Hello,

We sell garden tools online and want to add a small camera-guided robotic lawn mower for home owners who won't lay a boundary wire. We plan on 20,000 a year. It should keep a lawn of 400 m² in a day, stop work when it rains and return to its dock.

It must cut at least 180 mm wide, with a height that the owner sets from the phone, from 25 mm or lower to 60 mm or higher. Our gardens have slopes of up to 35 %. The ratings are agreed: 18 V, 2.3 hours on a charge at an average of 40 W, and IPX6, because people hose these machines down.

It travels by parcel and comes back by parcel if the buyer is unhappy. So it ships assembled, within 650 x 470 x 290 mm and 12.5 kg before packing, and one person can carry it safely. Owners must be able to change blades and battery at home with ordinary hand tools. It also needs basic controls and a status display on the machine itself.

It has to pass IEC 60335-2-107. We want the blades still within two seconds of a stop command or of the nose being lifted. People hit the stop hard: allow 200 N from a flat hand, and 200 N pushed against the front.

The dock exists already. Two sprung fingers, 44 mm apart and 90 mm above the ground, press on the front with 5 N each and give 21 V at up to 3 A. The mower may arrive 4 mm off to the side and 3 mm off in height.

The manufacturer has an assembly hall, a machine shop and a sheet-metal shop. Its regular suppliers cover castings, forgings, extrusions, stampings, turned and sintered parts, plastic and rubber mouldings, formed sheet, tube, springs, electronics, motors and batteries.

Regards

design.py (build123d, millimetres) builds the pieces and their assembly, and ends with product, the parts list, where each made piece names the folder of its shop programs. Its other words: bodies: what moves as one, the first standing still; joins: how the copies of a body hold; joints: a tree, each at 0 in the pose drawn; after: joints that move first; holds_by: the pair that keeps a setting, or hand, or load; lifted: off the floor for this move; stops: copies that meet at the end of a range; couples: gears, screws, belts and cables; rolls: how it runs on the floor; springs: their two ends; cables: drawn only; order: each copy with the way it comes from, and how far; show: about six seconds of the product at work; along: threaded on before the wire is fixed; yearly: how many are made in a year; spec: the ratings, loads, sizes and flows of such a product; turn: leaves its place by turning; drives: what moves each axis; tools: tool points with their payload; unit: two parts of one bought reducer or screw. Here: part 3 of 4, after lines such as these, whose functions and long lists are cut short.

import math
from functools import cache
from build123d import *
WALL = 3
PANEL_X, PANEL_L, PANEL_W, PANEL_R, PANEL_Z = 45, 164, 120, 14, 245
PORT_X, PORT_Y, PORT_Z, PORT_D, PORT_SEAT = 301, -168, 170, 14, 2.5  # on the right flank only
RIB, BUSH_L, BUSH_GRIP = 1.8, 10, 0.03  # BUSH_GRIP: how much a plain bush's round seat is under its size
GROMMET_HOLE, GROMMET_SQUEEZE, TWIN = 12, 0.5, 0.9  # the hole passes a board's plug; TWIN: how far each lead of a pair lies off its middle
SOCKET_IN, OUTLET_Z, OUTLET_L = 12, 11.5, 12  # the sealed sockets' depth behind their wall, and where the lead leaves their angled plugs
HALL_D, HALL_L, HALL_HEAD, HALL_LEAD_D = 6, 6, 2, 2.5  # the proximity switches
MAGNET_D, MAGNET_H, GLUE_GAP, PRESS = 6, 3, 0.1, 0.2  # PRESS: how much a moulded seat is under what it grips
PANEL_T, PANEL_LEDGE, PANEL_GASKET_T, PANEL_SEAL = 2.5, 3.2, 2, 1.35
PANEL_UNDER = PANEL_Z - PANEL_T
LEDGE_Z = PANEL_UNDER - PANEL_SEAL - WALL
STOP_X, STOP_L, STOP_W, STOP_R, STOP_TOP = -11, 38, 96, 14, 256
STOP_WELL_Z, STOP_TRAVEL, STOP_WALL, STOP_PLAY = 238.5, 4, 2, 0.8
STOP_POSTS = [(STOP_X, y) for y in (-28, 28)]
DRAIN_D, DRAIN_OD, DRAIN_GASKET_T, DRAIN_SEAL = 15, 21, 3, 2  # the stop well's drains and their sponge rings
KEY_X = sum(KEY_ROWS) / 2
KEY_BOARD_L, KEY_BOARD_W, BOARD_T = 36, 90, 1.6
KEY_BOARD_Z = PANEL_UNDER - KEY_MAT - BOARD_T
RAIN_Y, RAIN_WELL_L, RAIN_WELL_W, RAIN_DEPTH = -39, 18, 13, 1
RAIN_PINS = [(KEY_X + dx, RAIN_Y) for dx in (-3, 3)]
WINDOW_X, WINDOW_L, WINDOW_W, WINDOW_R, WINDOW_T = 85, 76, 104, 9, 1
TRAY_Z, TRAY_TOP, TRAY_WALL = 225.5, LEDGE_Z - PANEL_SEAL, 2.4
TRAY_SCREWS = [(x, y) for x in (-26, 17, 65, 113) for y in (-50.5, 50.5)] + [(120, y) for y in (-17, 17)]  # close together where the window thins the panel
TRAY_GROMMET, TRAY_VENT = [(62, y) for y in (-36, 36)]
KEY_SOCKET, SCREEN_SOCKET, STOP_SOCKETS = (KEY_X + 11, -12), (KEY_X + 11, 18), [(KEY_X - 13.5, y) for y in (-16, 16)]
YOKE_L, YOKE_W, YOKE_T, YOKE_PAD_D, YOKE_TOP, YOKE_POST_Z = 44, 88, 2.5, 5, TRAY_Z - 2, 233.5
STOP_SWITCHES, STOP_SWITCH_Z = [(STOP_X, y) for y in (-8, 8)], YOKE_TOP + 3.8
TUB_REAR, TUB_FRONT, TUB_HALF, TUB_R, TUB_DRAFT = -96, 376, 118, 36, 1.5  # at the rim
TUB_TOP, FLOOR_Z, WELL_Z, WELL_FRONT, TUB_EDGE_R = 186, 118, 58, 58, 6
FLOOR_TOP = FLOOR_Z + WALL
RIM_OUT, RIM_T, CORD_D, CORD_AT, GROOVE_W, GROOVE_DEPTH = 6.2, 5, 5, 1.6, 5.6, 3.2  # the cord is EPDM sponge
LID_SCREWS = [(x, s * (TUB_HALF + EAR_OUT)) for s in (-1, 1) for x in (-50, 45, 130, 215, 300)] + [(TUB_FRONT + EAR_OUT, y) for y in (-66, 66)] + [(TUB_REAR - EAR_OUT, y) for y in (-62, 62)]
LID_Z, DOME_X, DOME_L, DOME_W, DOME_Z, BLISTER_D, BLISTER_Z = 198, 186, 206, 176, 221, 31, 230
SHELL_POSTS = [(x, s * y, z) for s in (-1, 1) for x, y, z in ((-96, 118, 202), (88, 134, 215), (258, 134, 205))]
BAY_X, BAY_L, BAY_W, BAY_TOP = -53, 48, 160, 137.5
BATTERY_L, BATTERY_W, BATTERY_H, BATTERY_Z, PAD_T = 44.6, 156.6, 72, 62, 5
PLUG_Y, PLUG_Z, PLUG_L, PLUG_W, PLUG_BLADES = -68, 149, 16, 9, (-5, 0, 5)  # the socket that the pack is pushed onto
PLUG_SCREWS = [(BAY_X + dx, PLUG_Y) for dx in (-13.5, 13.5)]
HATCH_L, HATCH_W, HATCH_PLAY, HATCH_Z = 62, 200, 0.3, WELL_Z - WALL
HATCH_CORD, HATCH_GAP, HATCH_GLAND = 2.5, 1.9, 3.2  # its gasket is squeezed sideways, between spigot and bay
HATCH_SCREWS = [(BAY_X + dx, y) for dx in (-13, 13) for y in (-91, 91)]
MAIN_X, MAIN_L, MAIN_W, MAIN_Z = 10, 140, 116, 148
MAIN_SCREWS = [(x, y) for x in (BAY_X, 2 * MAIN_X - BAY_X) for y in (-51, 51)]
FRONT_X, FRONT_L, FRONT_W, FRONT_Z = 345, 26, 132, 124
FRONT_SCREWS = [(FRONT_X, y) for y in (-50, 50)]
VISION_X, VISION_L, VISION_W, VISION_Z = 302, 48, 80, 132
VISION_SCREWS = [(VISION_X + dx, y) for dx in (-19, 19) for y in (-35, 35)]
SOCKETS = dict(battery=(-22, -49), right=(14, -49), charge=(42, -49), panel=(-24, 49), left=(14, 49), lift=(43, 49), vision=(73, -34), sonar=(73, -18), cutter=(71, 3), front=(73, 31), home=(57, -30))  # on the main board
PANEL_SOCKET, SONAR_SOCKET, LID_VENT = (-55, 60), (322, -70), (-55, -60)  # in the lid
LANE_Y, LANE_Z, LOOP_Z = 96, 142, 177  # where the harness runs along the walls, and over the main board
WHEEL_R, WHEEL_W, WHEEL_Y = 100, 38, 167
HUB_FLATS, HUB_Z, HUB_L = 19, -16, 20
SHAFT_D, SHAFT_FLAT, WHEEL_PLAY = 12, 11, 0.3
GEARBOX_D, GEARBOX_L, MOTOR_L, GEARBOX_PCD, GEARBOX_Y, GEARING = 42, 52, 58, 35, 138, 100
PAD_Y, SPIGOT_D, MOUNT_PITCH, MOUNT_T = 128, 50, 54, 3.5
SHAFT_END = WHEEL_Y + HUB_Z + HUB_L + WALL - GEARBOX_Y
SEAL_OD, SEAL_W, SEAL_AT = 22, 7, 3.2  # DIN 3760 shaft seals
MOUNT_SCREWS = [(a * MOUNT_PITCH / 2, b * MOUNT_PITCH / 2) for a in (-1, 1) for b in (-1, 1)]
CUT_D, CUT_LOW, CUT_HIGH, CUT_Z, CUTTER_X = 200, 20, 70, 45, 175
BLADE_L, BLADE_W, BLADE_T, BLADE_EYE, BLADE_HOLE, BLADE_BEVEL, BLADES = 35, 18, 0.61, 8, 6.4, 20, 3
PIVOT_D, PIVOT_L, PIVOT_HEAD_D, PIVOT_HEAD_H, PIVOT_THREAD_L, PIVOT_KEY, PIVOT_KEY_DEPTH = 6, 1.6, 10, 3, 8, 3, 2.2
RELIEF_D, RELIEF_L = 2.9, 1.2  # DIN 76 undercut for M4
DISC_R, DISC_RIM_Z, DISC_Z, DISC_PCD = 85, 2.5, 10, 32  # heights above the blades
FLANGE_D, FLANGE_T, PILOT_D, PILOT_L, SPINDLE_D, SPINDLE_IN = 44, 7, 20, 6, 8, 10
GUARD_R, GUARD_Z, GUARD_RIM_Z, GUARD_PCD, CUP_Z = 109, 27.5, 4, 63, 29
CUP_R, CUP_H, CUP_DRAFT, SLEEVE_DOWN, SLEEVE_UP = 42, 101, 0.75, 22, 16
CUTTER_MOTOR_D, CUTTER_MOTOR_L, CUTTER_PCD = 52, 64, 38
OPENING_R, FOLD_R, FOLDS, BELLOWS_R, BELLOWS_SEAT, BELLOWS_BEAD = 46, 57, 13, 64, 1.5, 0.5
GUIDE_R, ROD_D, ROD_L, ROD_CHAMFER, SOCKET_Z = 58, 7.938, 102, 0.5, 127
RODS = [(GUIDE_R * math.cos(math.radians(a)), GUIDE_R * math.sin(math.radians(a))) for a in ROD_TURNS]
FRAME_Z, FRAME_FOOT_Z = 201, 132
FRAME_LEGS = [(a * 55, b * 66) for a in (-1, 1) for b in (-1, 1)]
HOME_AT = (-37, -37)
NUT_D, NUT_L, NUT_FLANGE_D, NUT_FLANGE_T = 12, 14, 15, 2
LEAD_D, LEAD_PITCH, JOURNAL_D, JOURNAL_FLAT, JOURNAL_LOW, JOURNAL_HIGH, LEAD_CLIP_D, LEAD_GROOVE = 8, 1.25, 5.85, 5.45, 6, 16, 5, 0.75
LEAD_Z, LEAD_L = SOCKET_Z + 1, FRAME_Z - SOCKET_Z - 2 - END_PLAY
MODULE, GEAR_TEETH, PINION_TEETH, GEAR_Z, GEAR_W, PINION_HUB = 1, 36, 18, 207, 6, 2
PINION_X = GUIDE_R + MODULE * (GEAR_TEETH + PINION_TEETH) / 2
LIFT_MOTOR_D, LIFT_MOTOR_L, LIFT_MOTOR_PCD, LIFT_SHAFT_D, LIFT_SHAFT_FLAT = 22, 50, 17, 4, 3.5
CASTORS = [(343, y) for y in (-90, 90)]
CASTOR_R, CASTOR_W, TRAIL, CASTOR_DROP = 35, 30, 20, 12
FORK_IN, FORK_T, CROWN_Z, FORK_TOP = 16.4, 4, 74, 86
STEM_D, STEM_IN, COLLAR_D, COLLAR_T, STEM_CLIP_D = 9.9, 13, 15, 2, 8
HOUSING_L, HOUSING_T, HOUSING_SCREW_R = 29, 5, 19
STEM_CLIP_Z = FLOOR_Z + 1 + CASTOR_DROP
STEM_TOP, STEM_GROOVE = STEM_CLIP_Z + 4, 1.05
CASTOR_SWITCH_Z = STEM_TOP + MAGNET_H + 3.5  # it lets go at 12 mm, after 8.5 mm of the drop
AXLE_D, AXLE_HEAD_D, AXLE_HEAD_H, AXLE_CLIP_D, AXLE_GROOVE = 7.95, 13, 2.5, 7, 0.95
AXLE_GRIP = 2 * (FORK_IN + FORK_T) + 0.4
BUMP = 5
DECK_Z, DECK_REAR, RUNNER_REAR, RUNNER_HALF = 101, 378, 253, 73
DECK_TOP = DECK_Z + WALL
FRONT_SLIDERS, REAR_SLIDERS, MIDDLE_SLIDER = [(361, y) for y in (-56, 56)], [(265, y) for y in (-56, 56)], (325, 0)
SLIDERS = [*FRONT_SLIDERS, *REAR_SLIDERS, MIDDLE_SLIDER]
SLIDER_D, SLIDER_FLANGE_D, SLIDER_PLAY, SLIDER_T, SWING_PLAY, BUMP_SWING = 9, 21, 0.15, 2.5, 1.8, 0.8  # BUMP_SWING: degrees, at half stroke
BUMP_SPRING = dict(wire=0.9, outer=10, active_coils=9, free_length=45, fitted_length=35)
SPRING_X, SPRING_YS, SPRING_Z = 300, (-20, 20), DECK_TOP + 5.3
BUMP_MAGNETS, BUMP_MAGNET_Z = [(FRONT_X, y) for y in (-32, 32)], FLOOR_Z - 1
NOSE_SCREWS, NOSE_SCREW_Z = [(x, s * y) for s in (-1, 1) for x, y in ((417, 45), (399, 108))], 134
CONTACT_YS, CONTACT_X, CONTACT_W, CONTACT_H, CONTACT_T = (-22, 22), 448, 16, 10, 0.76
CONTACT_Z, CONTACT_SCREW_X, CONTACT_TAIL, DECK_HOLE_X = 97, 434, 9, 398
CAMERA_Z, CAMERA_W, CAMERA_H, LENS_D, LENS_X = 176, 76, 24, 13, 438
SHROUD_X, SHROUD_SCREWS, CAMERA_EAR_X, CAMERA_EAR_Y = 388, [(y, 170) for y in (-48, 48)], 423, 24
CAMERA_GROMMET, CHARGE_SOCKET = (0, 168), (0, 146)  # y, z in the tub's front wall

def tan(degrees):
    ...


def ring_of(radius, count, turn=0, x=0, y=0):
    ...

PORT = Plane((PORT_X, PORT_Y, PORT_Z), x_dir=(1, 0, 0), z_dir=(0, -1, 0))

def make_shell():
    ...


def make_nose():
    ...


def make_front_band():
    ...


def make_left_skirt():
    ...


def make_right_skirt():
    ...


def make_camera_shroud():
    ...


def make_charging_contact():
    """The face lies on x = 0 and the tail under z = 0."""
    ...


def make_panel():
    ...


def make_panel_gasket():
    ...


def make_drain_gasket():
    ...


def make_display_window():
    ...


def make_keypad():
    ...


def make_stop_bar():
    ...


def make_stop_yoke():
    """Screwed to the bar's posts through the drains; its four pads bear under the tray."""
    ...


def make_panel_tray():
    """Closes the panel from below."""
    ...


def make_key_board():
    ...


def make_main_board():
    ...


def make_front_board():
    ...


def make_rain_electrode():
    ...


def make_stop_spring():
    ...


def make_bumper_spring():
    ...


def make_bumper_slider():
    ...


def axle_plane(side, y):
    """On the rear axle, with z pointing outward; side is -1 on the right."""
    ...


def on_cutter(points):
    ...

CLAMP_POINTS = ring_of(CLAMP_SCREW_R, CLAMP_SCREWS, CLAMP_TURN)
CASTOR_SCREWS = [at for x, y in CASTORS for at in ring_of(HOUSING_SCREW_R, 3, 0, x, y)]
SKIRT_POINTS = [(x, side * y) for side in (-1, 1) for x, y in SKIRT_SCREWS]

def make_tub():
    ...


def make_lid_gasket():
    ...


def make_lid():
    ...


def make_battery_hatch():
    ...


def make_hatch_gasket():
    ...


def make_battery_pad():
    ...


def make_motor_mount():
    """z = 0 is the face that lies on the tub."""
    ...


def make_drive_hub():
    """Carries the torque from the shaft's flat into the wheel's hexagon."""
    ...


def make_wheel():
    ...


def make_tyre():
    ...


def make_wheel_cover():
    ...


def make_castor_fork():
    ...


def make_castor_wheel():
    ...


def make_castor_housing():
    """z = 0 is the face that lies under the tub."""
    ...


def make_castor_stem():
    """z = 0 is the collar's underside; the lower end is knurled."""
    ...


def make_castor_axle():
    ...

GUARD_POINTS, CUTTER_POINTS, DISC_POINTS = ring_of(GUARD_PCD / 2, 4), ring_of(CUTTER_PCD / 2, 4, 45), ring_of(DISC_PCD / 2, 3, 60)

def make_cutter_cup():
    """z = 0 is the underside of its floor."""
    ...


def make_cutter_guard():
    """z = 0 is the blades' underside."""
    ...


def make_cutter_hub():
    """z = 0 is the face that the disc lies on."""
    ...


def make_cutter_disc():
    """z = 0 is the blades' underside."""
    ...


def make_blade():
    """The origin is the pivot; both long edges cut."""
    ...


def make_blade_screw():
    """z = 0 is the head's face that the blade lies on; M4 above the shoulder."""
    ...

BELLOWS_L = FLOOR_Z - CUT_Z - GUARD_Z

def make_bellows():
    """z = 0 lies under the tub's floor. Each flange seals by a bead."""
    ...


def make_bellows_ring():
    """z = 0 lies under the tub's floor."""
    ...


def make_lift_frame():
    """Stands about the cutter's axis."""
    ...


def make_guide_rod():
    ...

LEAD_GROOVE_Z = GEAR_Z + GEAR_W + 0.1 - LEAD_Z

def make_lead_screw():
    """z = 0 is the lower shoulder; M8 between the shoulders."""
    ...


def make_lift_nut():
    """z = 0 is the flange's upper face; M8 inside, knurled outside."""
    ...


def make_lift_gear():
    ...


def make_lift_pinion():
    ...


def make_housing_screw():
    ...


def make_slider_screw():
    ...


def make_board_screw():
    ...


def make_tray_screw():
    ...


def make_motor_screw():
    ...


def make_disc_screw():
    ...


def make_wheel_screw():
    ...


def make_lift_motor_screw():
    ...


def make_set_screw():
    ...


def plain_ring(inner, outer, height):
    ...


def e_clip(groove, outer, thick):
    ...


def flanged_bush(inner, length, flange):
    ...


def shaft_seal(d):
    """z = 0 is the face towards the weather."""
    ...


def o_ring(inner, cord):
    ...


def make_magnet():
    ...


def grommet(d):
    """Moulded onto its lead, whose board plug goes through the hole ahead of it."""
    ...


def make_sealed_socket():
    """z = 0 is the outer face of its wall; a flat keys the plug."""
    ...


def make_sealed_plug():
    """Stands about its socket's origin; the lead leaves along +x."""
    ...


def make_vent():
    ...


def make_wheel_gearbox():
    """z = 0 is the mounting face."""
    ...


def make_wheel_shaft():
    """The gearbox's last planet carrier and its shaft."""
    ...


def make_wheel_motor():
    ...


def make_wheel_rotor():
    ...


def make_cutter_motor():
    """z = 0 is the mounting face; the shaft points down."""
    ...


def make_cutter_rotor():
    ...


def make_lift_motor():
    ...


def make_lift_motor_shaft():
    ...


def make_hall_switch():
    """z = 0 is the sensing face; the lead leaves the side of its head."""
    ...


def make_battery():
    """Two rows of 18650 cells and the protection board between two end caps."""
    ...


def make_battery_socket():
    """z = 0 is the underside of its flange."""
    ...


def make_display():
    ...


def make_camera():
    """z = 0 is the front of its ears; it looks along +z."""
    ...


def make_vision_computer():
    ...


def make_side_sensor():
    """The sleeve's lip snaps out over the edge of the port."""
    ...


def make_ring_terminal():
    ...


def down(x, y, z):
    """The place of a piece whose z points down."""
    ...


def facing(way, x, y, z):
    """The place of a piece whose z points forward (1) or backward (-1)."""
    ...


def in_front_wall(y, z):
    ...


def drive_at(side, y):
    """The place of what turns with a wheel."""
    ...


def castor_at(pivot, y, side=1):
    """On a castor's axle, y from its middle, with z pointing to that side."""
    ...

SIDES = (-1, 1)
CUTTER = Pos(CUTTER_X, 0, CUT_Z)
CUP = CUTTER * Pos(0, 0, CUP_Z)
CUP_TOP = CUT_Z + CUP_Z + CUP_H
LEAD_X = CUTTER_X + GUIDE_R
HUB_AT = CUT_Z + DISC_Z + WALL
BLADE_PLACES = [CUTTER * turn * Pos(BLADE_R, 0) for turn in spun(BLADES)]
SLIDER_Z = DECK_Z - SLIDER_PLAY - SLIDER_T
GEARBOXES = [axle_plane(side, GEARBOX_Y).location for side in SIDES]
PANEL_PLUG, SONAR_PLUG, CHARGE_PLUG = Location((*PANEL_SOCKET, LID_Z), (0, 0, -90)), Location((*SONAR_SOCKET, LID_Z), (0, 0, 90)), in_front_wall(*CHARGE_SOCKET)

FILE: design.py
if __name__ == "__main__":
    housing_screw, board_screw, motor_screw, disc_screw, slider_screw = make_housing_screw(), make_board_screw(), make_motor_screw(), make_disc_screw(), make_slider_screw()
    wheel, tyre, wheel_cover, drive_hub, motor_mount = make_wheel(), make_tyre(), make_wheel_cover(), make_drive_hub(), make_motor_mount()
    wheel_gearbox, wheel_shaft, wheel_motor, wheel_rotor, wheel_screw = make_wheel_gearbox(), make_wheel_shaft(), make_wheel_motor(), make_wheel_rotor(), make_wheel_screw()
    castor_fork, castor_wheel, castor_housing, castor_stem, castor_axle = make_castor_fork(), make_castor_wheel(), make_castor_housing(), make_castor_stem(), make_castor_axle()
    blade, blade_screw, guide_rod, lift_motor_screw, set_screw = make_blade(), make_blade_screw(), make_guide_rod(), make_lift_motor_screw(), make_set_screw()
    contact, terminal, slider, bumper_spring, stop_spring = make_charging_contact(), make_ring_terminal(), make_bumper_slider(), make_bumper_spring(), make_stop_spring()

    rain_pin, magnet, hall_switch, panel_gasket, tray_screw = make_rain_electrode(), make_magnet(), make_hall_switch(), make_panel_gasket(), make_tray_screw()
    sealed_socket, sealed_plug, pad_o_ring, drain_gasket, wheel_seal = make_sealed_socket(), make_sealed_plug(), o_ring(SPIGOT_D, 2), make_drain_gasket(), shaft_seal(SHAFT_D)
    stem_bush, rod_bush, lead_bush = flanged_bush(10, BUSH_L, 18), flanged_bush(8, BUSH_L, 15), flanged_bush(6, 6, 12)
    stem_clip, axle_clip, gear_clip = e_clip(STEM_CLIP_D, 16, 1), e_clip(AXLE_CLIP_D, 14, 0.9), e_clip(LEAD_CLIP_D, 11, 0.7)
    inner_ring, outer_ring, shim, spacer = plain_ring(8, 12.5, 7), plain_ring(12.6, 22, 7), plain_ring(8.1, 12, 1), plain_ring(8.2, 12, CASTOR_W - 14)
    wheel_washer, insert, vent = plain_ring(6.4, 18, 1.6), plain_ring(4, 5, -8), make_vent()
    lock_washer, sealing_washer, tray_washer = plain_ring(6.1, 11.8, 1.6), plain_ring(4, 7, 1), plain_ring(3, 5.7, 1)
    assembly = Compound(children=[
        Location() * make_tub(),  # Tub-1
        Location() * make_lid(),  # Lid-1
        Location(((TUB_REAR + TUB_FRONT) / 2, 0, TUB_TOP - GROOVE_DEPTH / 2)) * make_lid_gasket(),  # Lid gasket-1
        *[Location((x, y, TUB_TOP + WALL)) * housing_screw for x, y in LID_SCREWS],  # Lid screw
        Location((*LID_VENT, LID_Z)) * vent,  # Vent-1
        down(*TRAY_VENT, TRAY_Z) * vent,  # Vent-2
        down(*TRAY_GROMMET, TRAY_Z) * grommet(5),  # Panel grommet-1
        in_front_wall(*CAMERA_GROMMET) * grommet(4),  # Camera grommet-1
        PANEL_PLUG * sealed_socket,  # Panel socket-1
        PANEL_PLUG * sealed_plug,  # Panel plug-1
        SONAR_PLUG * sealed_socket,  # Sensor socket-1
        SONAR_PLUG * sealed_plug,  # Sensor plug-1
        CHARGE_PLUG * sealed_socket,  # Charge socket-1
        CHARGE_PLUG * sealed_plug,  # Charge plug-1
        Location() * make_shell(),  # Shell-1
        *[down(x, y, z - WALL) * housing_screw for x, y, z in SHELL_POSTS],  # Shell screw
        PORT.location * make_side_sensor(),  # Side sensor-1
        Location() * make_right_skirt(),  # Right skirt-1
        Location() * make_left_skirt(),  # Left skirt-1
        *[down(x, y, FLOOR_Z - WALL) * housing_screw for x, y in SKIRT_POINTS],  # Skirt screw
        Location() * make_panel(),  # Panel-1
        *[Location((PANEL_X, 0, z - (PANEL_SEAL + PANEL_GASKET_T) / 2)) * panel_gasket for z in (PANEL_UNDER, LEDGE_Z)],  # Panel gasket
        Location((WINDOW_X, 0, PANEL_Z - WINDOW_T)) * make_display_window(),  # Display window-1
        Location((WINDOW_X, 0, PANEL_UNDER)) * make_display(),  # Display-1
        Location() * make_keypad(),  # Keypad-1
        Location((KEY_X, 0, KEY_BOARD_Z)) * make_key_board(),  # Key board-1
        *[Location((x, y, PANEL_Z - RAIN_DEPTH)) * rain_pin for x, y in RAIN_PINS],  # Rain electrode
        Location() * make_panel_tray(),  # Panel tray-1
        *[Location((x, y, STOP_WELL_Z - STOP_WALL - (DRAIN_SEAL + DRAIN_GASKET_T) / 2)) * drain_gasket for x, y in STOP_POSTS],  # Drain gasket
        *[down(x, y, TRAY_Z) * tray_washer for x, y in TRAY_SCREWS],  # Tray washer
        *[down(x, y, TRAY_Z - 1) * tray_screw for x, y in TRAY_SCREWS],  # Tray screw
        Location() * make_stop_bar(),  # Stop bar-1
        *[Location((x, y, STOP_WELL_Z)) * stop_spring for x, y in STOP_POSTS],  # Stop spring
        Location() * make_stop_yoke(),  # Stop yoke-1
        *[down(x, y, YOKE_POST_Z - STOP_WALL) * board_screw for x, y in STOP_POSTS],  # Stop screw
        *[Location((x, y, YOKE_TOP - MAGNET_H)) * magnet for x, y in STOP_SWITCHES],  # Stop magnet
        *[Location((x, y, STOP_SWITCH_Z)) * hall_switch for x, y in STOP_SWITCHES],  # Stop switch
        Location() * make_nose(),  # Nose-1
        Location() * make_front_band(),  # Front band-1
        *[facing(-1, x - WALL, y, NOSE_SCREW_Z) * housing_screw for x, y in NOSE_SCREWS],  # Nose screw
        *[Location((CONTACT_X, y, CONTACT_Z)) * contact for y in CONTACT_YS],  # Charging contact
        *[down(CONTACT_SCREW_X, y, CONTACT_Z - CONTACT_T) * terminal for y in CONTACT_YS],  # Ring terminal
        *[down(CONTACT_SCREW_X, y, CONTACT_Z - CONTACT_T - 0.6) * board_screw for y in CONTACT_YS],  # Contact screw
        *[Location((x, y, BUMP_MAGNET_Z - MAGNET_H)) * magnet for x, y in BUMP_MAGNETS],  # Bumper magnet
        *[Location((x, y, SLIDER_Z)) * slider for x, y in SLIDERS],  # Bumper slider
        *[down(x, y, SLIDER_Z) * slider_screw for x, y in SLIDERS],  # Slider screw
        *[facing(1, SPRING_X + 0.06, y, SPRING_Z) * bumper_spring for y in SPRING_YS],  # Bumper spring
        Location() * make_camera_shroud(),  # Camera shroud-1
        facing(1, CAMERA_EAR_X, 0, CAMERA_Z) * make_camera(),  # Camera-1
        *[facing(-1, CAMERA_EAR_X - 2.5, y, CAMERA_Z) * board_screw for y in (-CAMERA_EAR_Y, CAMERA_EAR_Y)],  # Camera screw
        *[facing(1, SHROUD_X + WALL, y, z) * housing_screw for y, z in SHROUD_SCREWS],  # Shroud screw
        Location((MAIN_X, 0, MAIN_Z)) * make_main_board(),  # Main board-1
        Location((FRONT_X, 0, FRONT_Z)) * make_front_board(),  # Front board-1
        Location((VISION_X, 0, VISION_Z)) * make_vision_computer(),  # Vision computer-1
        *[Location((x, y, MAIN_Z + BOARD_T)) * board_screw for x, y in MAIN_SCREWS],  # Board screw
        *[Location((x, y, FRONT_Z + BOARD_T)) * board_screw for x, y in FRONT_SCREWS],  # Board screw
        *[Location((x, y, VISION_Z + BOARD_T)) * board_screw for x, y in VISION_SCREWS],  # Board screw
        Location((BAY_X, PLUG_Y, PLUG_Z)) * make_battery_socket(),  # Battery socket-1
        *[Location((x, y, PLUG_Z + 2)) * board_screw for x, y in PLUG_SCREWS],  # Socket screw
        Location((BAY_X, 0, BATTERY_Z)) * make_battery(),  # Battery-1
        Location((BAY_X, 0, (BAY_TOP + BATTERY_Z + BATTERY_H - PAD_T) / 2)) * make_battery_pad(),  # Battery pad-1
        Location() * make_battery_hatch(),  # Battery hatch-1
        Location((BAY_X, 0, WELL_Z + HATCH_GLAND / 2)) * make_hatch_gasket(),  # Hatch gasket-1
        *[down(x, y, HATCH_Z) * housing_screw for x, y in HATCH_SCREWS],  # Hatch screw
        *[axle_plane(side, PAD_Y).location * motor_mount for side in SIDES],  # Motor mount
        *[axle_plane(side, PAD_Y - 0.75).location * pad_o_ring for side in SIDES],  # Mount O-ring
        *[axle_plane(side, PAD_Y + MOUNT_T).location * Pos(at) * housing_screw for side in SIDES for at in MOUNT_SCREWS],  # Mount screw
        *[place * wheel_gearbox for place in GEARBOXES],  # Wheel gearbox
        *[place * wheel_motor for place in GEARBOXES],  # Wheel motor
        *[place * wheel_rotor for place in GEARBOXES],  # Wheel rotor
        *[drive_at(side, GEARBOX_Y) * wheel_shaft for side in SIDES],  # Wheel shaft
        *[place * Pos(x, y, MOUNT_T) * sealing_washer for place in GEARBOXES for x, y in ring_of(GEARBOX_PCD / 2, 4, 45)],  # Sealing washer
        *[place * Pos(x, y, MOUNT_T + 1) * motor_screw for place in GEARBOXES for x, y in ring_of(GEARBOX_PCD / 2, 4, 45)],  # Gearbox screw
        *[place * down(0, 0, SEAL_AT + SEAL_W) * wheel_seal for place in GEARBOXES],  # Wheel seal
        *[drive_at(side, WHEEL_Y + HUB_Z) * drive_hub for side in SIDES],  # Drive hub
        *[drive_at(side, WHEEL_Y) * wheel for side in SIDES],  # Wheel
        *[drive_at(side, WHEEL_Y) * tyre for side in SIDES],  # Tyre
        *[drive_at(side, WHEEL_Y) * wheel_cover for side in SIDES],  # Wheel cover
        *[drive_at(side, GEARBOX_Y + SHAFT_END) * wheel_washer for side in SIDES],  # Wheel washer
        *[drive_at(side, GEARBOX_Y + SHAFT_END + 1.6) * lock_washer for side in SIDES],  # Lock washer
        *[drive_at(side, GEARBOX_Y + SHAFT_END + 3.2) * wheel_screw for side in SIDES],  # Wheel screw
        *[Location((x, y, FLOOR_Z)) * castor_housing for x, y in CASTORS],  # Castor housing
        *[down(x, y, FLOOR_Z - HOUSING_T) * housing_screw for x, y in CASTOR_SCREWS],  # Castor screw
        *[place * stem_bush for x, y in CASTORS for place in (Location((x, y, FLOOR_Z)), down(x, y, FLOOR_Z - HOUSING_L))],  # Stem bush
        *[Location((x, y, FORK_TOP)) * castor_stem for x, y in CASTORS],  # Castor stem
        *[Location((x, y, STEM_CLIP_Z)) * stem_clip for x, y in CASTORS],  # Stem clip
        *[Location((x, y, STEM_TOP)) * magnet for x, y in CASTORS],  # Stem magnet
        *[Location((x, y, CASTOR_SWITCH_Z)) * hall_switch for x, y in CASTORS],  # Castor switch
        *[Location((x, y, 0)) * castor_fork for x, y in CASTORS],  # Castor fork
        *[castor_at(at, AXLE_GRIP / 2 - 0.1) * castor_axle for at in CASTORS],  # Castor axle
        *[castor_at(at, -AXLE_GRIP / 2 - 0.12, -1) * axle_clip for at in CASTORS],  # Axle clip
        *[castor_at(at, side * CASTOR_W / 2, side) * shim for at in CASTORS for side in SIDES],  # Axle shim
        *[castor_at(at, side * (CASTOR_W / 2 - 7), side) * inner_ring for at in CASTORS for side in SIDES],  # Bearing inner ring
        *[castor_at(at, side * (CASTOR_W / 2 - 7), side) * outer_ring for at in CASTORS for side in SIDES],  # Bearing outer ring
        *[castor_at(at, 7 - CASTOR_W / 2) * spacer for at in CASTORS],  # Bearing spacer
        *[castor_at(at, 0) * castor_wheel for at in CASTORS],  # Castor wheel
        *[Location((x, y, FLOOR_TOP)) * guide_rod for x, y in on_cutter(RODS)],  # Guide rod
        Location((CUTTER_X, 0, 0)) * make_lift_frame(),  # Lift frame-1
        *[Location((x, y, FRAME_FOOT_Z + WALL)) * housing_screw for x, y in on_cutter(FRAME_LEGS)],  # Frame screw
        *[place * lead_bush for place in (Location((LEAD_X, 0, SOCKET_Z)), down(LEAD_X, 0, FRAME_Z))],  # Lead screw bush
        Location((LEAD_X, 0, LEAD_Z)) * make_lead_screw(),  # Lead screw-1
        Location((LEAD_X, 0, GEAR_Z)) * make_lift_gear(),  # Lift gear-1
        Location((LEAD_X, 0, LEAD_Z + LEAD_GROOVE_Z)) * gear_clip,  # Gear clip-1
        Location((CUTTER_X + PINION_X, 0, FRAME_Z)) * make_lift_motor(),  # Lift motor-1
        Location((CUTTER_X + PINION_X, 0, FRAME_Z), (0, 0, 180 / PINION_TEETH)) * make_lift_motor_shaft(),  # Lift motor shaft-1
        Location((CUTTER_X + PINION_X, 0, GEAR_Z), (0, 0, 180 / PINION_TEETH)) * make_lift_pinion(),  # Lift pinion-1
        *[Location((x, y, FRAME_Z + WALL)) * lift_motor_screw for x, y in ring_of(LIFT_MOTOR_PCD / 2, 4, 45, CUTTER_X + PINION_X)],  # Lift motor screw
        Location((*on_cutter([HOME_AT])[0], FRAME_Z + 1)) * hall_switch,  # Home switch-1
        CUP * make_cutter_cup(),  # Cutter cup-1
        *[place * rod_bush for x, y in on_cutter(RODS) for place in (Location((x, y, CUP_TOP + SLEEVE_UP)), down(x, y, CUP_TOP - SLEEVE_DOWN))],  # Rod bush
        Location((LEAD_X, 0, CUP_TOP - NUT_L - 1)) * make_lift_nut(),  # Lift nut-1
        Location((*on_cutter([HOME_AT])[0], CUP_TOP - MAGNET_H)) * magnet,  # Home magnet-1
        CUP * Pos(0, 0, WALL) * make_cutter_motor(),  # Cutter motor-1
        CUP * Pos(0, 0, WALL) * make_cutter_rotor(),  # Cutter rotor-1
        *[CUP * down(x, y, 0) * sealing_washer for x, y in CUTTER_POINTS],  # Sealing washer
        *[CUP * down(x, y, -1) * motor_screw for x, y in CUTTER_POINTS],  # Cutter motor screw
        CUP * Pos(0, 0, -SEAL_W) * shaft_seal(SPINDLE_D),  # Spindle seal-1
        Location((CUTTER_X, 0, FLOOR_Z)) * make_bellows(),  # Bellows-1
        Location((CUTTER_X, 0, FLOOR_Z)) * make_bellows_ring(),  # Bellows ring-1
        *[down(x, y, FLOOR_Z - BELLOWS_SEAT - 2.5) * housing_screw for x, y in on_cutter(CLAMP_POINTS)],  # Ring screw
        CUTTER * make_cutter_guard(),  # Cutter guard-1
        *[CUP * down(x, y, -WALL) * housing_screw for x, y in GUARD_POINTS],  # Guard screw
        Location((CUTTER_X, 0, HUB_AT)) * make_cutter_hub(),  # Cutter hub-1
        facing(1, CUTTER_X + SPINDLE_D / 2 + 9.5, 0, HUB_AT + FLANGE_T / 2) * set_screw,  # Set screw-1
        down(CUTTER_X, 0, HUB_AT - PILOT_L) * disc_screw,  # Spindle screw-1
        CUTTER * make_cutter_disc(),  # Cutter disc-1
        *[CUTTER * down(x, y, DISC_Z) * disc_screw for x, y in DISC_POINTS],  # Disc screw
        *[place * down(0, 0, PIVOT_L) * insert for place in BLADE_PLACES],  # Blade insert
        *[place * blade_screw for place in BLADE_PLACES],  # Blade screw
        *[place * blade for place in BLADE_PLACES],  # Blade
    ])


def made(name, material, finish, **more):
    return {name: {"folder": name.lower().replace(" ", "_"), "material": material, "finish": finish, **more}}


def bought(names, what, finish, **more):
    return {name: {"bought": what, "finish": finish, **more} for name in names.split(", ")}


def copies(name, first, last=None):
    return [f"{name}-{k}" for k in (range(first, last + 1) if last else range(1, first + 1))]


def tapped(d, pitch, points, z0, z1):
    return [{"male": False, "d": d, "pitch": pitch, "from": [x, y, z0], "to": [x, y, z1]} for x, y in points]


def step(names, way=None, travel=40, **more):
    return {"put": names.split(", ") if isinstance(names, str) else names, **({"from": way, "travel": travel} if way else {}), **more}


def lead(d, *corners, finish="black rubber"):
    """A cable along straight runs, with a bend at each corner; a corner names its body if that isn't the chassis."""
    spots, bodies = [Vector(*c[:3]) for c in corners], [c[3] if len(c) > 3 else "chassis" for c in corners]
    ways = [(b - a).normalized() for a, b in zip(spots, spots[1:])]
    through = [(bodies[0], spots[0], ways[0])]
    for on, spot, before, after in zip(bodies[1:], spots[1:], ways, ways[1:]):
        reach = 3.3 * d * tan(before.get_angle(after) / 2)
        through += [(on, spot - before * reach, before), (on, spot + after * reach, after)]
    through.append((bodies[-1], spots[-1], ways[-1]))
    return cable(d, [b for a, b in zip([None, *through], through) if a is None or (b[1] - a[1]).length > 0.05], finish)


def cable(d, through, finish="black rubber"):
    return {"d": d, "finish": finish, "through": [[on, list(spot), list(Vector(way).normalized())] for on, spot, way in through]}


UP, DOWN, FORE, AFT = [0, 0, 1], [0, 0, -1], [1, 0, 0], [-1, 0, 0]
GREY, BLACK, DARK, STEEL = "#8b8d8f paint", "black plastic", "#303133 plastic", "stainless steel"
GEARMOTOR = "brushless planetary gearbox motor 42 mm, 18 V 25 W, 100:1, 30 rpm, 4.5 N m, Hall sensors, output bearings for 108 N radial load 29 mm from the face"
CUTTER_MOTOR = "brushless motor 52 mm, 18 V 60 W, 2800 rpm, 0.2 N m, Hall sensors, sealed ball bearings"
BEARING = "sealed ball bearing 608-2RS, 8 x 22 x 7, stainless"
LIFT_MOTOR = "geared DC motor 22 mm, planetary, 18 V 5 W, 400 rpm, 0.07 N m, with Hall encoder"
HALL_SWITCH = "Hall proximity switch 6 mm, 3.3 V, potted, open-drain output, low within {} mm of a 6 x 3 magnet"
SPINDLE_END = DISC_Z + FLANGE_T - SPINDLE_IN - CUP_Z
OUTLET_Y, (HOME_X, HOME_Y) = GEARBOX_Y - GEARBOX_L - MOTOR_L + 6, on_cutter([HOME_AT])[0]
HANDS = list(enumerate(("right", "left"), 1))


def drive_steps(k, out):
    back = [-v for v in out]
    return [
        {"group": f"drive {k}", "steps": [
            step(f"Motor mount-{k}"), step([f"Wheel {part}-{k}" for part in ("gearbox", "motor", "rotor", "shaft")], back, 70),
            step(copies("Sealing washer", 4 * k - 3, 4 * k), out), step(copies("Gearbox screw", 4 * k - 3, 4 * k), out), step(f"Wheel seal-{k}", out)]},
        step(f"Mount O-ring-{k}", out), step(f"@drive {k}", out, 130), step(copies("Mount screw", 4 * k - 3, 4 * k), out)]


def wheel_steps(k, out):
    return [
        step(f"Drive hub-{k}", out), {"group": f"wheel {k}", "steps": [step(f"Wheel-{k}"), step(f"Tyre-{k}", in_place="poured")]},  # the tyre is injected round the wheel
        step(f"@wheel {k}", out, 60), step(f"Wheel washer-{k}", out), step(f"Lock washer-{k}", out), step(f"Wheel screw-{k}", out), step(f"Wheel cover-{k}", out)]


def castor_steps(k):
    right, left = 2 * k - 1, 2 * k
    return [
        {"group": f"swivel {k}", "steps": [
            step(f"Castor housing-{k}"), step(f"Stem bush-{right}", UP), step(f"Stem bush-{left}", DOWN), step(f"Castor stem-{k}", DOWN, 60),
            step(f"Stem clip-{k}", AFT, 20), step(f"Stem magnet-{k}", UP)]},
        step(f"@swivel {k}", DOWN, 60), step(copies("Castor screw", 3 * k - 2, 3 * k), DOWN),
        {"group": f"roller {k}", "steps": [
            step(f"Castor wheel-{k}"), step(f"Bearing outer ring-{right}, Bearing inner ring-{right}", [0, -1, 0]), step(f"Bearing spacer-{k}", [0, 1, 0]),
            step(f"Bearing outer ring-{left}, Bearing inner ring-{left}", [0, 1, 0])]},
        {"group": f"fork {k}", "steps": [
            step(f"Castor fork-{k}"), step(f"@roller {k}", DOWN, 60), step(copies("Axle shim", right, left), DOWN, 50),
            step(f"Castor axle-{k}", [0, 1, 0], 60), step(f"Axle clip-{k}", DOWN, 20)]}]


def to_socket(name, z=LOOP_Z):
    """The last two corners of a cable that comes down into its plug on the main board."""
    return (*SOCKETS[name], z), (*SOCKETS[name], MAIN_Z + BOARD_T + 10)


def by_wall(name, x, y, z, rise_x):
    """From x along a side wall through the forks, up at rise_x and over to the main board."""
    return (x, y, z), (rise_x, y, z), (rise_x, y, LOOP_Z), *to_socket(name)


def outlet(plug, ahead=0):
    """Where the lead leaves a sealed plug."""
    return tuple((plug * Pos(OUTLET_L + ahead, 0, OUTLET_Z)).position)


def inlet(plug, ahead=0):
    """Where the lead leaves the back of that plug's socket."""
    return tuple((plug * Pos(0, 0, -SOCKET_IN - ahead)).position)


def charge_wires(side):
    """0.75 mm2, side by side: from a contact through the deck, in a loop that lets the bumper stand 200 mm off, to the plug; and from its socket to the board."""
    low, (x, y, z), colour = CONTACT_Z - CONTACT_T - 2, outlet(CHARGE_PLUG, 63), "red plastic" if side > 0 else "black plastic"
    apart = lambda *corners: [tuple(Vector(corner) + Vector(1, 1, 1) * TWIN * side) for corner in corners]
    start = [(CONTACT_SCREW_X - dx, CONTACT_YS[side > 0], low) for dx in (14, 21)] + apart((DECK_HOLE_X, 0, low), (DECK_HOLE_X, 0, DECK_TOP + 11))
    loop = apart((x, -y, DECK_TOP + 11), (x, -y, z - 16), (x, y, z - 16), (x, y, z), outlet(CHARGE_PLUG))
    inside = apart(inlet(CHARGE_PLUG), inlet(CHARGE_PLUG, 8), (FRONT_X - 20, -LANE_Y - 2.6, z), *by_wall("charge", 270, -LANE_Y - 2.6, LANE_Z, SOCKETS["charge"][0]))
    return [lead(1.8, *[(*corner, "bumper") for corner in start], *loop, finish=colour), lead(1.8, *inside, finish=colour)]


def beside(run, side):
    """The corners of one of two leads that share a run between two upright ends."""
    return [(x + TWIN * side, y + TWIN * side, z + TWIN * side * (0 < k < len(run) - 1)) for k, (x, y, z) in enumerate(run)]


def lift_lead(side):
    """Each of the two leads carries one motor wire and two of the encoder's."""
    x, z = CUTTER_X + PINION_X, LANE_Z - 6
    run = [(x, 0, FRAME_Z - LIFT_MOTOR_L - 4), (x, 0, z), *by_wall("lift", x, LANE_Y - 3, z, SOCKETS["lift"][0])]
    return lead(2.4, *beside(run, side), finish="red plastic" if side > 0 else "black plastic")


def hall_lead(d, head, socket, z, finish="grey plastic"):
    """From the side of a proximity switch's head to its plug."""
    corner = Vector(*socket, head.Z)
    return lead(d, tuple(head + (corner - head).normalized() * (HALL_D / 2 + 1)), tuple(corner), (*socket, z), finish=finish)


def panel_leads():
    """Two ribbons of three cores in the tray, a round lead on the lid and the socket's tail under it; each has a loop, so that it is plugged while its cover is held off."""
    (x, y), (u, v), floor, low, under = TRAY_GROMMET, PANEL_SOCKET, TRAY_Z + WALL + 2, LID_Z + 8.5, LOOP_Z - 5
    ribbon = [(x, y, floor), (x, y, floor + 4.5), (x + 45, y, floor + 4.5), (x + 45, KEY_SOCKET[1], floor), (*KEY_SOCKET, floor), (*KEY_SOCKET, KEY_BOARD_Z - 4.4)]
    return [*[lead(1, *beside(ribbon, side), finish="grey plastic") for side in SIDES],
            lead(5, (x, y, floor), (x, y, low), (x, -90, low), (u - 17, -90, low), (u - 17, -20, low), outlet(PANEL_PLUG, 20), outlet(PANEL_PLUG), finish="grey plastic"),
            lead(3, inlet(PANEL_PLUG), (u, v, under), (u, -20, under), (u - 25, -20, under), (u - 25, 85, under), (SOCKETS["panel"][0], 85, under), *to_socket("panel", under), finish="grey plastic")]


def sonar_leads():
    """From the side sensor to its plug, and from the socket to the board, with a loop on the lid and one under it."""
    (x, y), low, under = SONAR_SOCKET, LID_Z + 4, LOOP_Z - 7
    return [lead(3, (PORT_X, PORT_Y + 21, PORT_Z), (PORT_X, PORT_Y + 31, PORT_Z), (x, PORT_Y + 31, PORT_Z), (x, PORT_Y + 37, low), (x + 21, -100, low), (x + 21, 50, low), (x, 50, low), outlet(SONAR_PLUG, 10), outlet(SONAR_PLUG)),
            lead(3, inlet(SONAR_PLUG), (x, y, under), (x, -20, under), (x + 23, -20, under), (x + 23, -LANE_Y, under), (VISION_X - 10, -LANE_Y, under), *by_wall("sonar", 260, -LANE_Y, LANE_Z + 5, 86))]


def stop_cores(switch, socket):
    """A stop switch's three cores, without their sheath."""
    (x, y), head, low = switch, STOP_SWITCH_Z + HALL_L + 1, TRAY_Z + WALL + 2
    return [lead(1, (x + HALL_D / 2 + 1, y + dy, head), (x + 10, y + dy, head), (x + 16, y + dy, low), (socket[0], socket[1] + dy, low), (socket[0], socket[1] + dy, KEY_BOARD_Z - 4.4), finish=f"{colour} plastic")
            for dy, colour in ((-1.25, "red"), (0, "white"), (1.25, "black"))]


def cutter_lead():
    """One loose turn above the cutter's motor takes up the lift's travel."""
    r, foot, top, rear = 22, CUT_Z + CUP_Z + WALL + CUTTER_MOTOR_L + 3, DOME_Z - WALL - 5, DOME_X - DOME_L / 2 + 13
    turn = [("carriage", (CUTTER_X + 15, 0, foot), UP), ("carriage", (CUTTER_X + 8, 17, foot + 21), (-2, 2, 1)), ("chassis", (CUTTER_X + 12, -r, FRAME_Z - 6), (2, 1, 1)), ("chassis", (CUTTER_X, r, top), AFT)]
    rest = lead(5, (CUTTER_X - 40, r, top), (rear, r, top), (rear, r, LOOP_Z + 8), *to_socket("cutter", LOOP_Z - 8))
    return {**rest, "through": cable(5, turn)["through"] + rest["through"]}


product = {
    "name": "Camera-guided robotic lawn mower",
    "yearly": 20000,
    "pieces": {
        **made("Shell", "ASA", GREY), **made("Nose", "ASA", GREY), **made("Camera shroud", "ASA", "#55575a plastic"), **made("Wheel cover", "ASA", "#6c6e70 paint"),
        **made("Front band", "ASA", BLACK), **made("Right skirt", "ASA", BLACK), **made("Left skirt", "ASA", BLACK),
        **made("Panel", "ASA", DARK), **made("Display window", "PC", "clear"), **made("Keypad", "silicone", "#77797c rubber"), **made("Stop bar", "ASA", "#f5323c plastic"),
        **made("Stop yoke", "ASA", BLACK), **made("Drain gasket", "foam", "black foam"),
        **made("Panel tray", "ASA", BLACK), **made("Panel gasket", "foam", "black foam"), **made("Rain electrode", "brass C260", "nickel"),
        **made("Stop spring", "stainless steel 304", STEEL), **made("Bumper spring", "stainless steel 304", STEEL), **made("Bumper slider", "acetal (POM)", "white plastic"),
        **made("Charging contact", "brass C260", "nickel"),
        **made("Tub", "PP-GF30", BLACK), **made("Lid", "PP-GF30", DARK), **made("Lid gasket", "foam", "#d8d8d8 foam"),

        **made("Battery hatch", "PP-GF30", BLACK), **made("Hatch gasket", "rubber EPDM", "black rubber"), **made("Battery pad", "foam", "dark grey foam"),
        **made("Main board", "FR4", "green"), **made("Front board", "FR4", "green"), **made("Key board", "FR4", "green"),
        **made("Motor mount", "PA6-GF30", DARK), **made("Drive hub", "zinc", "zinc"), **made("Wheel", "PP-GF30", BLACK), **made("Tyre", "TPE", "black rubber"),
        **made("Castor housing", "PA6-GF30", DARK), **made("Castor fork", "PA6-GF30", DARK), **made("Castor wheel", "PA6", BLACK),
        **made("Castor stem", "stainless steel 304", STEEL), **made("Castor axle", "stainless steel 304", STEEL),
        **made("Lift frame", "PA6-GF30", DARK), **made("Guide rod", "stainless steel 304", STEEL), **made("Lift gear", "acetal (POM)", "white plastic"), **made("Lift pinion", "PA6", "white plastic"),
        **made("Lead screw", "stainless steel 304", STEEL, threads=[{"male": True, "d": LEAD_D, "pitch": LEAD_PITCH, "from": [0, 0, 0], "to": [0, 0, LEAD_L]}]),
        **made("Lift nut", "brass C360", "brass", threads=tapped(LEAD_D, LEAD_PITCH, [(0, 0)], -NUT_FLANGE_T, NUT_L)),
        **made("Cutter cup", "PP-GF30", DARK), **made("Cutter guard", "PP-GF30", DARK), **made("Cutter hub", "aluminium 6061-T6", "aluminium"), **made("Cutter disc", "PA6-GF30", BLACK),
        **made("Bellows", "rubber EPDM", "black rubber"), **made("Bellows ring", "PP-GF30", DARK), **made("Blade", "stainless steel 420", STEEL),
        **made("Blade screw", "stainless steel 304", STEEL, threads=[{"male": True, "d": 4, "pitch": 0.7, "from": [0, 0, PIVOT_L + RELIEF_L], "to": [0, 0, PIVOT_L + PIVOT_THREAD_L]}]),
        **bought("Lid screw, Shell screw, Skirt screw, Nose screw, Shroud screw, Hatch screw, Mount screw, Castor screw, Frame screw, Ring screw, Guard screw", "TAPPING 3.9x13", STEEL),
        **bought("Slider screw", "TAPPING 3.9x16", STEEL), **bought("Tray screw", "TAPPING 2.9x13", STEEL),
        **bought("Stop screw, Contact screw, Camera screw, Board screw, Socket screw", "TAPPING 2.9x9.5", STEEL),
        # The bought machine screws carry a thread-locking patch, which their names leave out
        **bought("Gearbox screw, Cutter motor screw", "ISO4762 M4x10", STEEL), **bought("Disc screw, Spindle screw", "ISO7380 M4x10", STEEL),
        **bought("Wheel screw", "ISO4762 M6x12", STEEL), **bought("Lift motor screw", "ISO7045 M2.5x6", STEEL), **bought("Set screw", "ISO4026 M4x10", STEEL),
        **bought("Wheel washer", "large washer ISO7093 M6, stainless", STEEL),
        **bought("Lock washer", "lock washer DIN 127 B M6, stainless", STEEL, material="stainless steel 304", grams=0.9),
        **bought("Sealing washer", "bonded sealing washer M4, 4 x 7 x 1, steel with nitrile rubber lip", "zinc steel", material="steel with nbr rubber", grams=0.2),
        **bought("Tray washer", "bonded sealing washer M3, 3 x 5.7 x 1, steel with nitrile rubber lip", "zinc steel", material="steel with nbr rubber", grams=0.1),
        **bought("Axle shim", "shim washer 8 x 12 x 1, stainless", STEEL), **bought("Blade insert", "INSERT M4x8", "brass"),
        **bought("Stem clip", "DIN6799 8", STEEL), **bought("Axle clip", "DIN6799 7", STEEL), **bought("Gear clip", "DIN6799 5", STEEL),
        **bought("Bearing inner ring", BEARING, STEEL, material="stainless steel 420", grams=4), **bought("Bearing outer ring", BEARING, STEEL, material="stainless steel 420", grams=8),
        **bought("Bearing spacer", "spacer tube 8.2 x 12 x 16, aluminium", "aluminium", material="aluminium", grams=2.6),
        **bought("Stem bush", "flanged plain bush 10 x 12 x 10, flange 18, plastic", "dark grey plastic", material="filled pa6 with solid lubricant", grams=0.7),
        **bought("Rod bush", "flanged plain bush 8 x 10 x 10, flange 15, plastic", "dark grey plastic", material="filled pa6 with solid lubricant", grams=0.55),
        **bought("Lead screw bush", "flanged plain bush 6 x 8 x 6, flange 12, plastic", "dark grey plastic", material="filled pa6 with solid lubricant", grams=0.3),
        **bought("Wheel seal", "rotary shaft seal 12 x 22 x 7, type A, nbr", "black rubber", material="rubber", grams=4.1),
        **bought("Spindle seal", "rotary shaft seal 8 x 22 x 7, type A, nbr", "black rubber", material="rubber", grams=4.5),
        **bought("Mount O-ring", "ORING 50x2", "black rubber"), **bought("Stop magnet, Bumper magnet, Stem magnet, Home magnet", "MAGNET 6x3", "nickel"),
        **{f"{name} grommet": {"bought": f"sealing rubber grommet for a 12 mm hole, moulded onto its cable {d} mm, 3 mm panel", "finish": "black rubber", "material": "rubber", "grams": 1.2}
           for name, d in (("Panel", 5), ("Camera", 4))},
        **{f"{name} {part}": {"bought": f"{what}, 8 mm, keyed, {ways}, IP67, with lead", "finish": "black rubber", "material": material, "grams": 4}
           for name, ways in (("Panel", "6 ways 1.5 A"), ("Sensor", "4 ways 1.5 A"), ("Charge", "2 ways 5 A"))
           for part, what, material in (("socket", "panel socket in a push-in rubber grommet for a 12 mm hole", "rubber"), ("plug", "angled push-on plug", "PA6 and brass"))},
        **bought("Vent", "push-in membrane vent for a 12 mm hole, IP67", "grey rubber", material="rubber", grams=1.5),
        **bought("Ring terminal", "crimp ring terminal M3, 0.75 mm2", "tin", material="copper", grams=0.6),
        **bought("Wheel gearbox", GEARMOTOR, "steel", material="steel", grams=380, threads=tapped(4, 0.7, ring_of(GEARBOX_PCD / 2, 4, 45), 0, -8)),
        **bought("Wheel shaft", GEARMOTOR, "steel", material="stainless steel 420", grams=130, threads=tapped(6, 1, [(0, 0)], SHAFT_END, SHAFT_END - 13)),
        **bought("Wheel motor", GEARMOTOR, "black paint", material="steel and copper", grams=300), **bought("Wheel rotor", GEARMOTOR, "steel", material="steel", grams=90),
        **bought("Cutter motor", CUTTER_MOTOR, "black paint", material="steel and copper", grams=520, threads=tapped(4, 0.7, CUTTER_POINTS, 0, 8)),
        **bought("Cutter rotor", CUTTER_MOTOR, "steel", material="stainless steel 420", grams=170, threads=tapped(4, 0.7, [(0, 0)], SPINDLE_END, SPINDLE_END + 9)),
        **bought("Lift motor", LIFT_MOTOR, "steel", material="steel and zinc", grams=75, threads=tapped(2.5, 0.45, ring_of(LIFT_MOTOR_PCD / 2, 4, 45), 0, -4)),
        **bought("Lift motor shaft", LIFT_MOTOR, "steel", material="steel C45", grams=2),
        **bought("Home switch, Stop switch", HALL_SWITCH.format(5), BLACK, material="PA6", grams=1), **bought("Castor switch", HALL_SWITCH.format(12), BLACK, material="PA6", grams=1),
        **bought("Battery socket", "blind-mate blade connector, 3 ways, 15 A, floating panel mount, with lead", BLACK, material="PA6 and brass", grams=8),
        **bought("Battery", "lithium-ion battery pack 5S3P, 18 V 6 Ah, with protection board, thermistor, fuse and pull strap", "#3d6fd0 plastic", material="cells", grams=900),
        **bought("Display", "colour TFT display module 4 inch, 3.3 V 0.5 W", "#46545a plastic", material="glass", grams=45),
        **bought("Camera", "wide-angle camera module, IP67, 5 V 0.8 W, with coated glass window", BLACK, material="PC", grams=22),
        **bought("Vision computer", "vision computer module with heat sink, Wi-Fi and Bluetooth, 5 V 4 W", "aluminium", material="aluminium", grams=75),
        **bought("Side sensor", "ultrasonic distance sensor 14 mm in rubber snap-in sleeve, with plug, IP67, 5 V", "black rubber", material="rubber", grams=9),
    },
    "bodies": {
        "chassis": ["Tub-1"],
        **{f"{hand} wheel": [f"{part}-{k}" for part in ("Wheel shaft", "Drive hub", "Wheel", "Tyre", "Wheel cover", "Wheel washer", "Lock washer", "Wheel screw")] for k, hand in HANDS},
        **{f"{hand} rotor": [f"Wheel rotor-{k}"] for k, hand in HANDS},
        **{f"{hand} castor": [f"{part}-{k}" for part in ("Castor stem", "Stem clip", "Stem magnet", "Castor fork", "Castor axle", "Axle clip", "Bearing spacer")]
           + copies("Axle shim", 2 * k - 1, 2 * k) + copies("Bearing inner ring", 2 * k - 1, 2 * k) for k, hand in HANDS},
        **{f"{hand} castor wheel": [f"Castor wheel-{k}", *copies("Bearing outer ring", 2 * k - 1, 2 * k)] for k, hand in HANDS},
        "carriage": ["Cutter cup-1", *copies("Rod bush", 4), "Lift nut-1", "Home magnet-1", "Cutter motor-1", *copies("Sealing washer", 9, 12), *copies("Cutter motor screw", 4), "Spindle seal-1", "Cutter guard-1", *copies("Guard screw", 4)],
        "disc": ["Cutter rotor-1", "Cutter hub-1", "Set screw-1", "Spindle screw-1", "Cutter disc-1", *copies("Disc screw", 3), *copies("Blade insert", BLADES), *copies("Blade screw", BLADES)],
        **{f"blade {k + 1}": [f"Blade-{k + 1}"] for k in range(BLADES)},
        "lead screw": ["Lead screw-1", "Lift gear-1", "Gear clip-1"],
        "pinion": ["Lift motor shaft-1", "Lift pinion-1"],
        "bumper": ["Nose-1", "Front band-1", *copies("Nose screw", 4), *copies("Charging contact", 2), *copies("Ring terminal", 2), *copies("Contact screw", 2), *copies("Bumper magnet", 2)],
        "stop bar": ["Stop bar-1", "Stop yoke-1", *copies("Stop magnet", 2), *copies("Stop screw", 2)],
    },
    "joins": [
        ["Battery pad-1", "Battery-1", "glue"], ["Display window-1", "Panel-1", "glue"], ["Display-1", "Panel-1", "glue"],  # by adhesive tape
        ["Side sensor-1", "Shell-1", "snap"], ["Guide rod-1", "Tub-1", "press"],
        *[[f"{name} socket-1", other, "press"] for name, wall in (("Panel", "Lid-1"), ("Sensor", "Lid-1"), ("Charge", "Tub-1")) for other in (wall, f"{name} plug-1")],
        ["Home magnet-1", "Cutter cup-1", "press"], ["Home switch-1", "Lift frame-1", "press"], ["Lift nut-1", "Cutter cup-1", "press"], ["Spindle seal-1", "Cutter cup-1", "press"],
        ["Lift pinion-1", "Lift motor shaft-1", "press"], ["Lead screw bush-1", "Tub-1", "press"], ["Lead screw bush-2", "Lift frame-1", "press"], ["Gear clip-1", "Lead screw-1", "snap"],
        *[[f"Blade insert-{k + 1}", "Cutter disc-1", "press"] for k in range(BLADES)],  # melted in with a hot tip
        *[[f"Blade screw-{k + 1}", f"Blade insert-{k + 1}", "glue"] for k in range(BLADES)],  # by the dry locking patch on the screw's thread; spare blades come with new screws
        *[join for k in range(1, 5) for join in (
            [f"Rod bush-{k}", "Cutter cup-1", "press"], [f"Stem bush-{k}", f"Castor housing-{(k + 1) // 2}", "press"], [f"Bearing outer ring-{k}", f"Castor wheel-{(k + 1) // 2}", "press"])],
        *[join for k in (1, 2) for join in (
            [f"Tyre-{k}", f"Wheel-{k}", "overmould"], [f"Wheel cover-{k}", f"Wheel-{k}", "snap"], [f"Wheel seal-{k}", f"Motor mount-{k}", "press"],
            [f"Castor stem-{k}", f"Castor fork-{k}", "press"], [f"Stem magnet-{k}", f"Castor stem-{k}", "glue"], [f"Stem clip-{k}", f"Castor stem-{k}", "snap"], [f"Axle clip-{k}", f"Castor axle-{k}", "snap"],
            [f"Castor switch-{k}", "Tub-1", "press"], [f"Bumper magnet-{k}", "Front band-1", "glue"], [f"Rain electrode-{k}", "Key board-1", "solder"],
            [f"Stop switch-{k}", "Panel tray-1", "press"], [f"Stop magnet-{k}", "Stop yoke-1", "glue"])],
    ],
    "joints": [
        *[{"name": f"{hand} wheel", "type": "hinge", "on": "chassis", "moves": f"{hand} wheel", "at": [0, SIDES[k - 1] * WHEEL_Y, WHEEL_R], "axis": [0, 1, 0]} for k, hand in HANDS],
        *[{"name": f"{hand} rotor", "type": "hinge", "on": "chassis", "moves": f"{hand} rotor", "at": [0, SIDES[k - 1] * (GEARBOX_Y - GEARBOX_L), WHEEL_R], "axis": [0, 1, 0]} for k, hand in HANDS],
        *[{"name": f"{hand} castor", "type": "turn-slide", "on": "chassis", "moves": f"{hand} castor", "at": [*CASTORS[k - 1], FLOOR_Z - HOUSING_L / 2], "axis": UP,
           "range": {"slide": [-CASTOR_DROP, 0], "turn": [-180, 180]}, "holds_by": "load", "lifted": True} for k, hand in HANDS],  # they swivel without end
        *[{"name": f"{hand} castor wheel", "type": "hinge", "on": f"{hand} castor", "moves": f"{hand} castor wheel", "at": [CASTORS[k - 1][0] - TRAIL, CASTORS[k - 1][1], CASTOR_R], "axis": [0, 1, 0]} for k, hand in HANDS],
        {"name": "lift", "type": "slide", "on": "chassis", "moves": "carriage", "at": [CUTTER_X, 0, CUP_TOP], "axis": UP, "range": [CUT_LOW - CUT_Z, CUT_HIGH - CUT_Z]},
        {"name": "lead screw", "type": "hinge", "on": "chassis", "moves": "lead screw", "at": [LEAD_X, 0, FRAME_Z], "axis": UP},
        {"name": "pinion", "type": "hinge", "on": "chassis", "moves": "pinion", "at": [CUTTER_X + PINION_X, 0, FRAME_Z], "axis": UP},
        {"name": "spindle", "type": "hinge", "on": "carriage", "moves": "disc", "at": [CUTTER_X, 0, CUT_Z + CUP_Z], "axis": UP},
        *[{"name": f"blade {k}", "type": "hinge", "on": "disc", "moves": f"blade {k}", "at": list(place.position), "axis": UP} for k, place in enumerate(BLADE_PLACES, 1)],
        {"name": "bumper", "type": "turn-slide", "on": "chassis", "moves": "bumper", "at": [*MIDDLE_SLIDER, DECK_Z], "axis": AFT, "about": UP,
         "range": {"slide": [0, BUMP], "turn": [-BUMP_SWING, BUMP_SWING]}, "after": {"bumper.slide": BUMP / 2}},
        {"name": "stop bar", "type": "slide", "on": "chassis", "moves": "stop bar", "at": [STOP_X, 0, STOP_WELL_Z], "axis": DOWN, "range": [0, STOP_TRAVEL]},  # it also rocks on the yoke's pads
    ],
    "stops": [
        {"joint": "lift", "at": CUT_LOW - CUT_Z, "between": ["Rod bush-2", "Tub-1"]}, {"joint": "lift", "at": CUT_HIGH - CUT_Z, "between": ["Rod bush-1", "Lift frame-1"]},
        *[{"joint": "bumper.slide", "at": at, "between": ["Front band-1", "Bumper slider-1"]} for at in (0, BUMP)],
        {"joint": "stop bar", "at": 0, "between": ["Stop yoke-1", "Panel tray-1"]}, {"joint": "stop bar", "at": STOP_TRAVEL, "between": ["Stop bar-1", "Panel-1"]},
        *[{"joint": f"{hand} castor.slide", "at": 0, "between": [f"Castor stem-{k}", f"Stem bush-{2 * k}"]} for k, hand in HANDS],
        *[{"joint": f"{hand} castor.slide", "at": -CASTOR_DROP, "between": [f"Stem clip-{k}", f"Stem bush-{2 * k - 1}"]} for k, hand in HANDS],
    ],
    "couples": [
        *[{"follows": f"{hand} rotor", "drive": f"{hand} wheel", "ratio": GEARING, "between": [f"Wheel rotor-{k}", f"Wheel shaft-{k}"], "unit": True} for k, hand in HANDS],
        {"follows": "lead screw", "drive": "lift", "ratio": -360 / LEAD_PITCH, "between": ["Lead screw-1", "Lift nut-1"]},
        {"follows": "pinion", "drive": "lead screw", "ratio": -GEAR_TEETH / PINION_TEETH, "between": ["Lift pinion-1", "Lift gear-1"]},
    ],
    "drives": [
        *[{"joint": f"{hand} wheel", "by": [f"Wheel motor-{k}", f"Wheel rotor-{k}"], "rated": 4.5, "peak": 9, "speed": 180} for k, hand in HANDS],
        {"joint": "lift", "by": ["Lift motor-1", "Lift motor shaft-1"], "rated": 70, "peak": 120, "speed": 4},  # 0.07 N m x 2 x 0.9 on a screw that takes 1.6 N mm a newton gives 79 N
        {"joint": "spindle", "by": ["Cutter motor-1", "Cutter rotor-1"], "rated": 0.2, "peak": 0.4, "speed": 2800 * 6},
    ],
    "tools": [{"on": "Cutter disc-1", "at": [CUTTER_X, 0, CUT_Z], "payload_kg": 0}],
    "rolls": {"along": FORE, "wheels": [[f"{hand} wheel", f"Tyre-{k}"] for k, hand in HANDS] + [[f"{hand} castor wheel", f"Castor wheel-{k}"] for k, hand in HANDS]},
    "springs": [
        {"copy": "Bellows-1", "from": ["chassis", [CUTTER_X, 0, FLOOR_Z]], "to": ["carriage", [CUTTER_X, 0, FLOOR_Z - BELLOWS_L]]},
        *[{"copy": f"Bumper spring-{k}", "from": ["chassis", [SPRING_X, y, SPRING_Z]], "to": ["bumper", [SPRING_X + BUMP_SPRING["fitted_length"], y, SPRING_Z]]} for k, y in enumerate(SPRING_YS, 1)],
        *[{"copy": f"Stop spring-{k}", "from": ["chassis", [x, y, STOP_WELL_Z]], "to": ["stop bar", [x, y, STOP_TOP - STOP_WALL]]} for k, (x, y) in enumerate(STOP_POSTS, 1)],
    ],
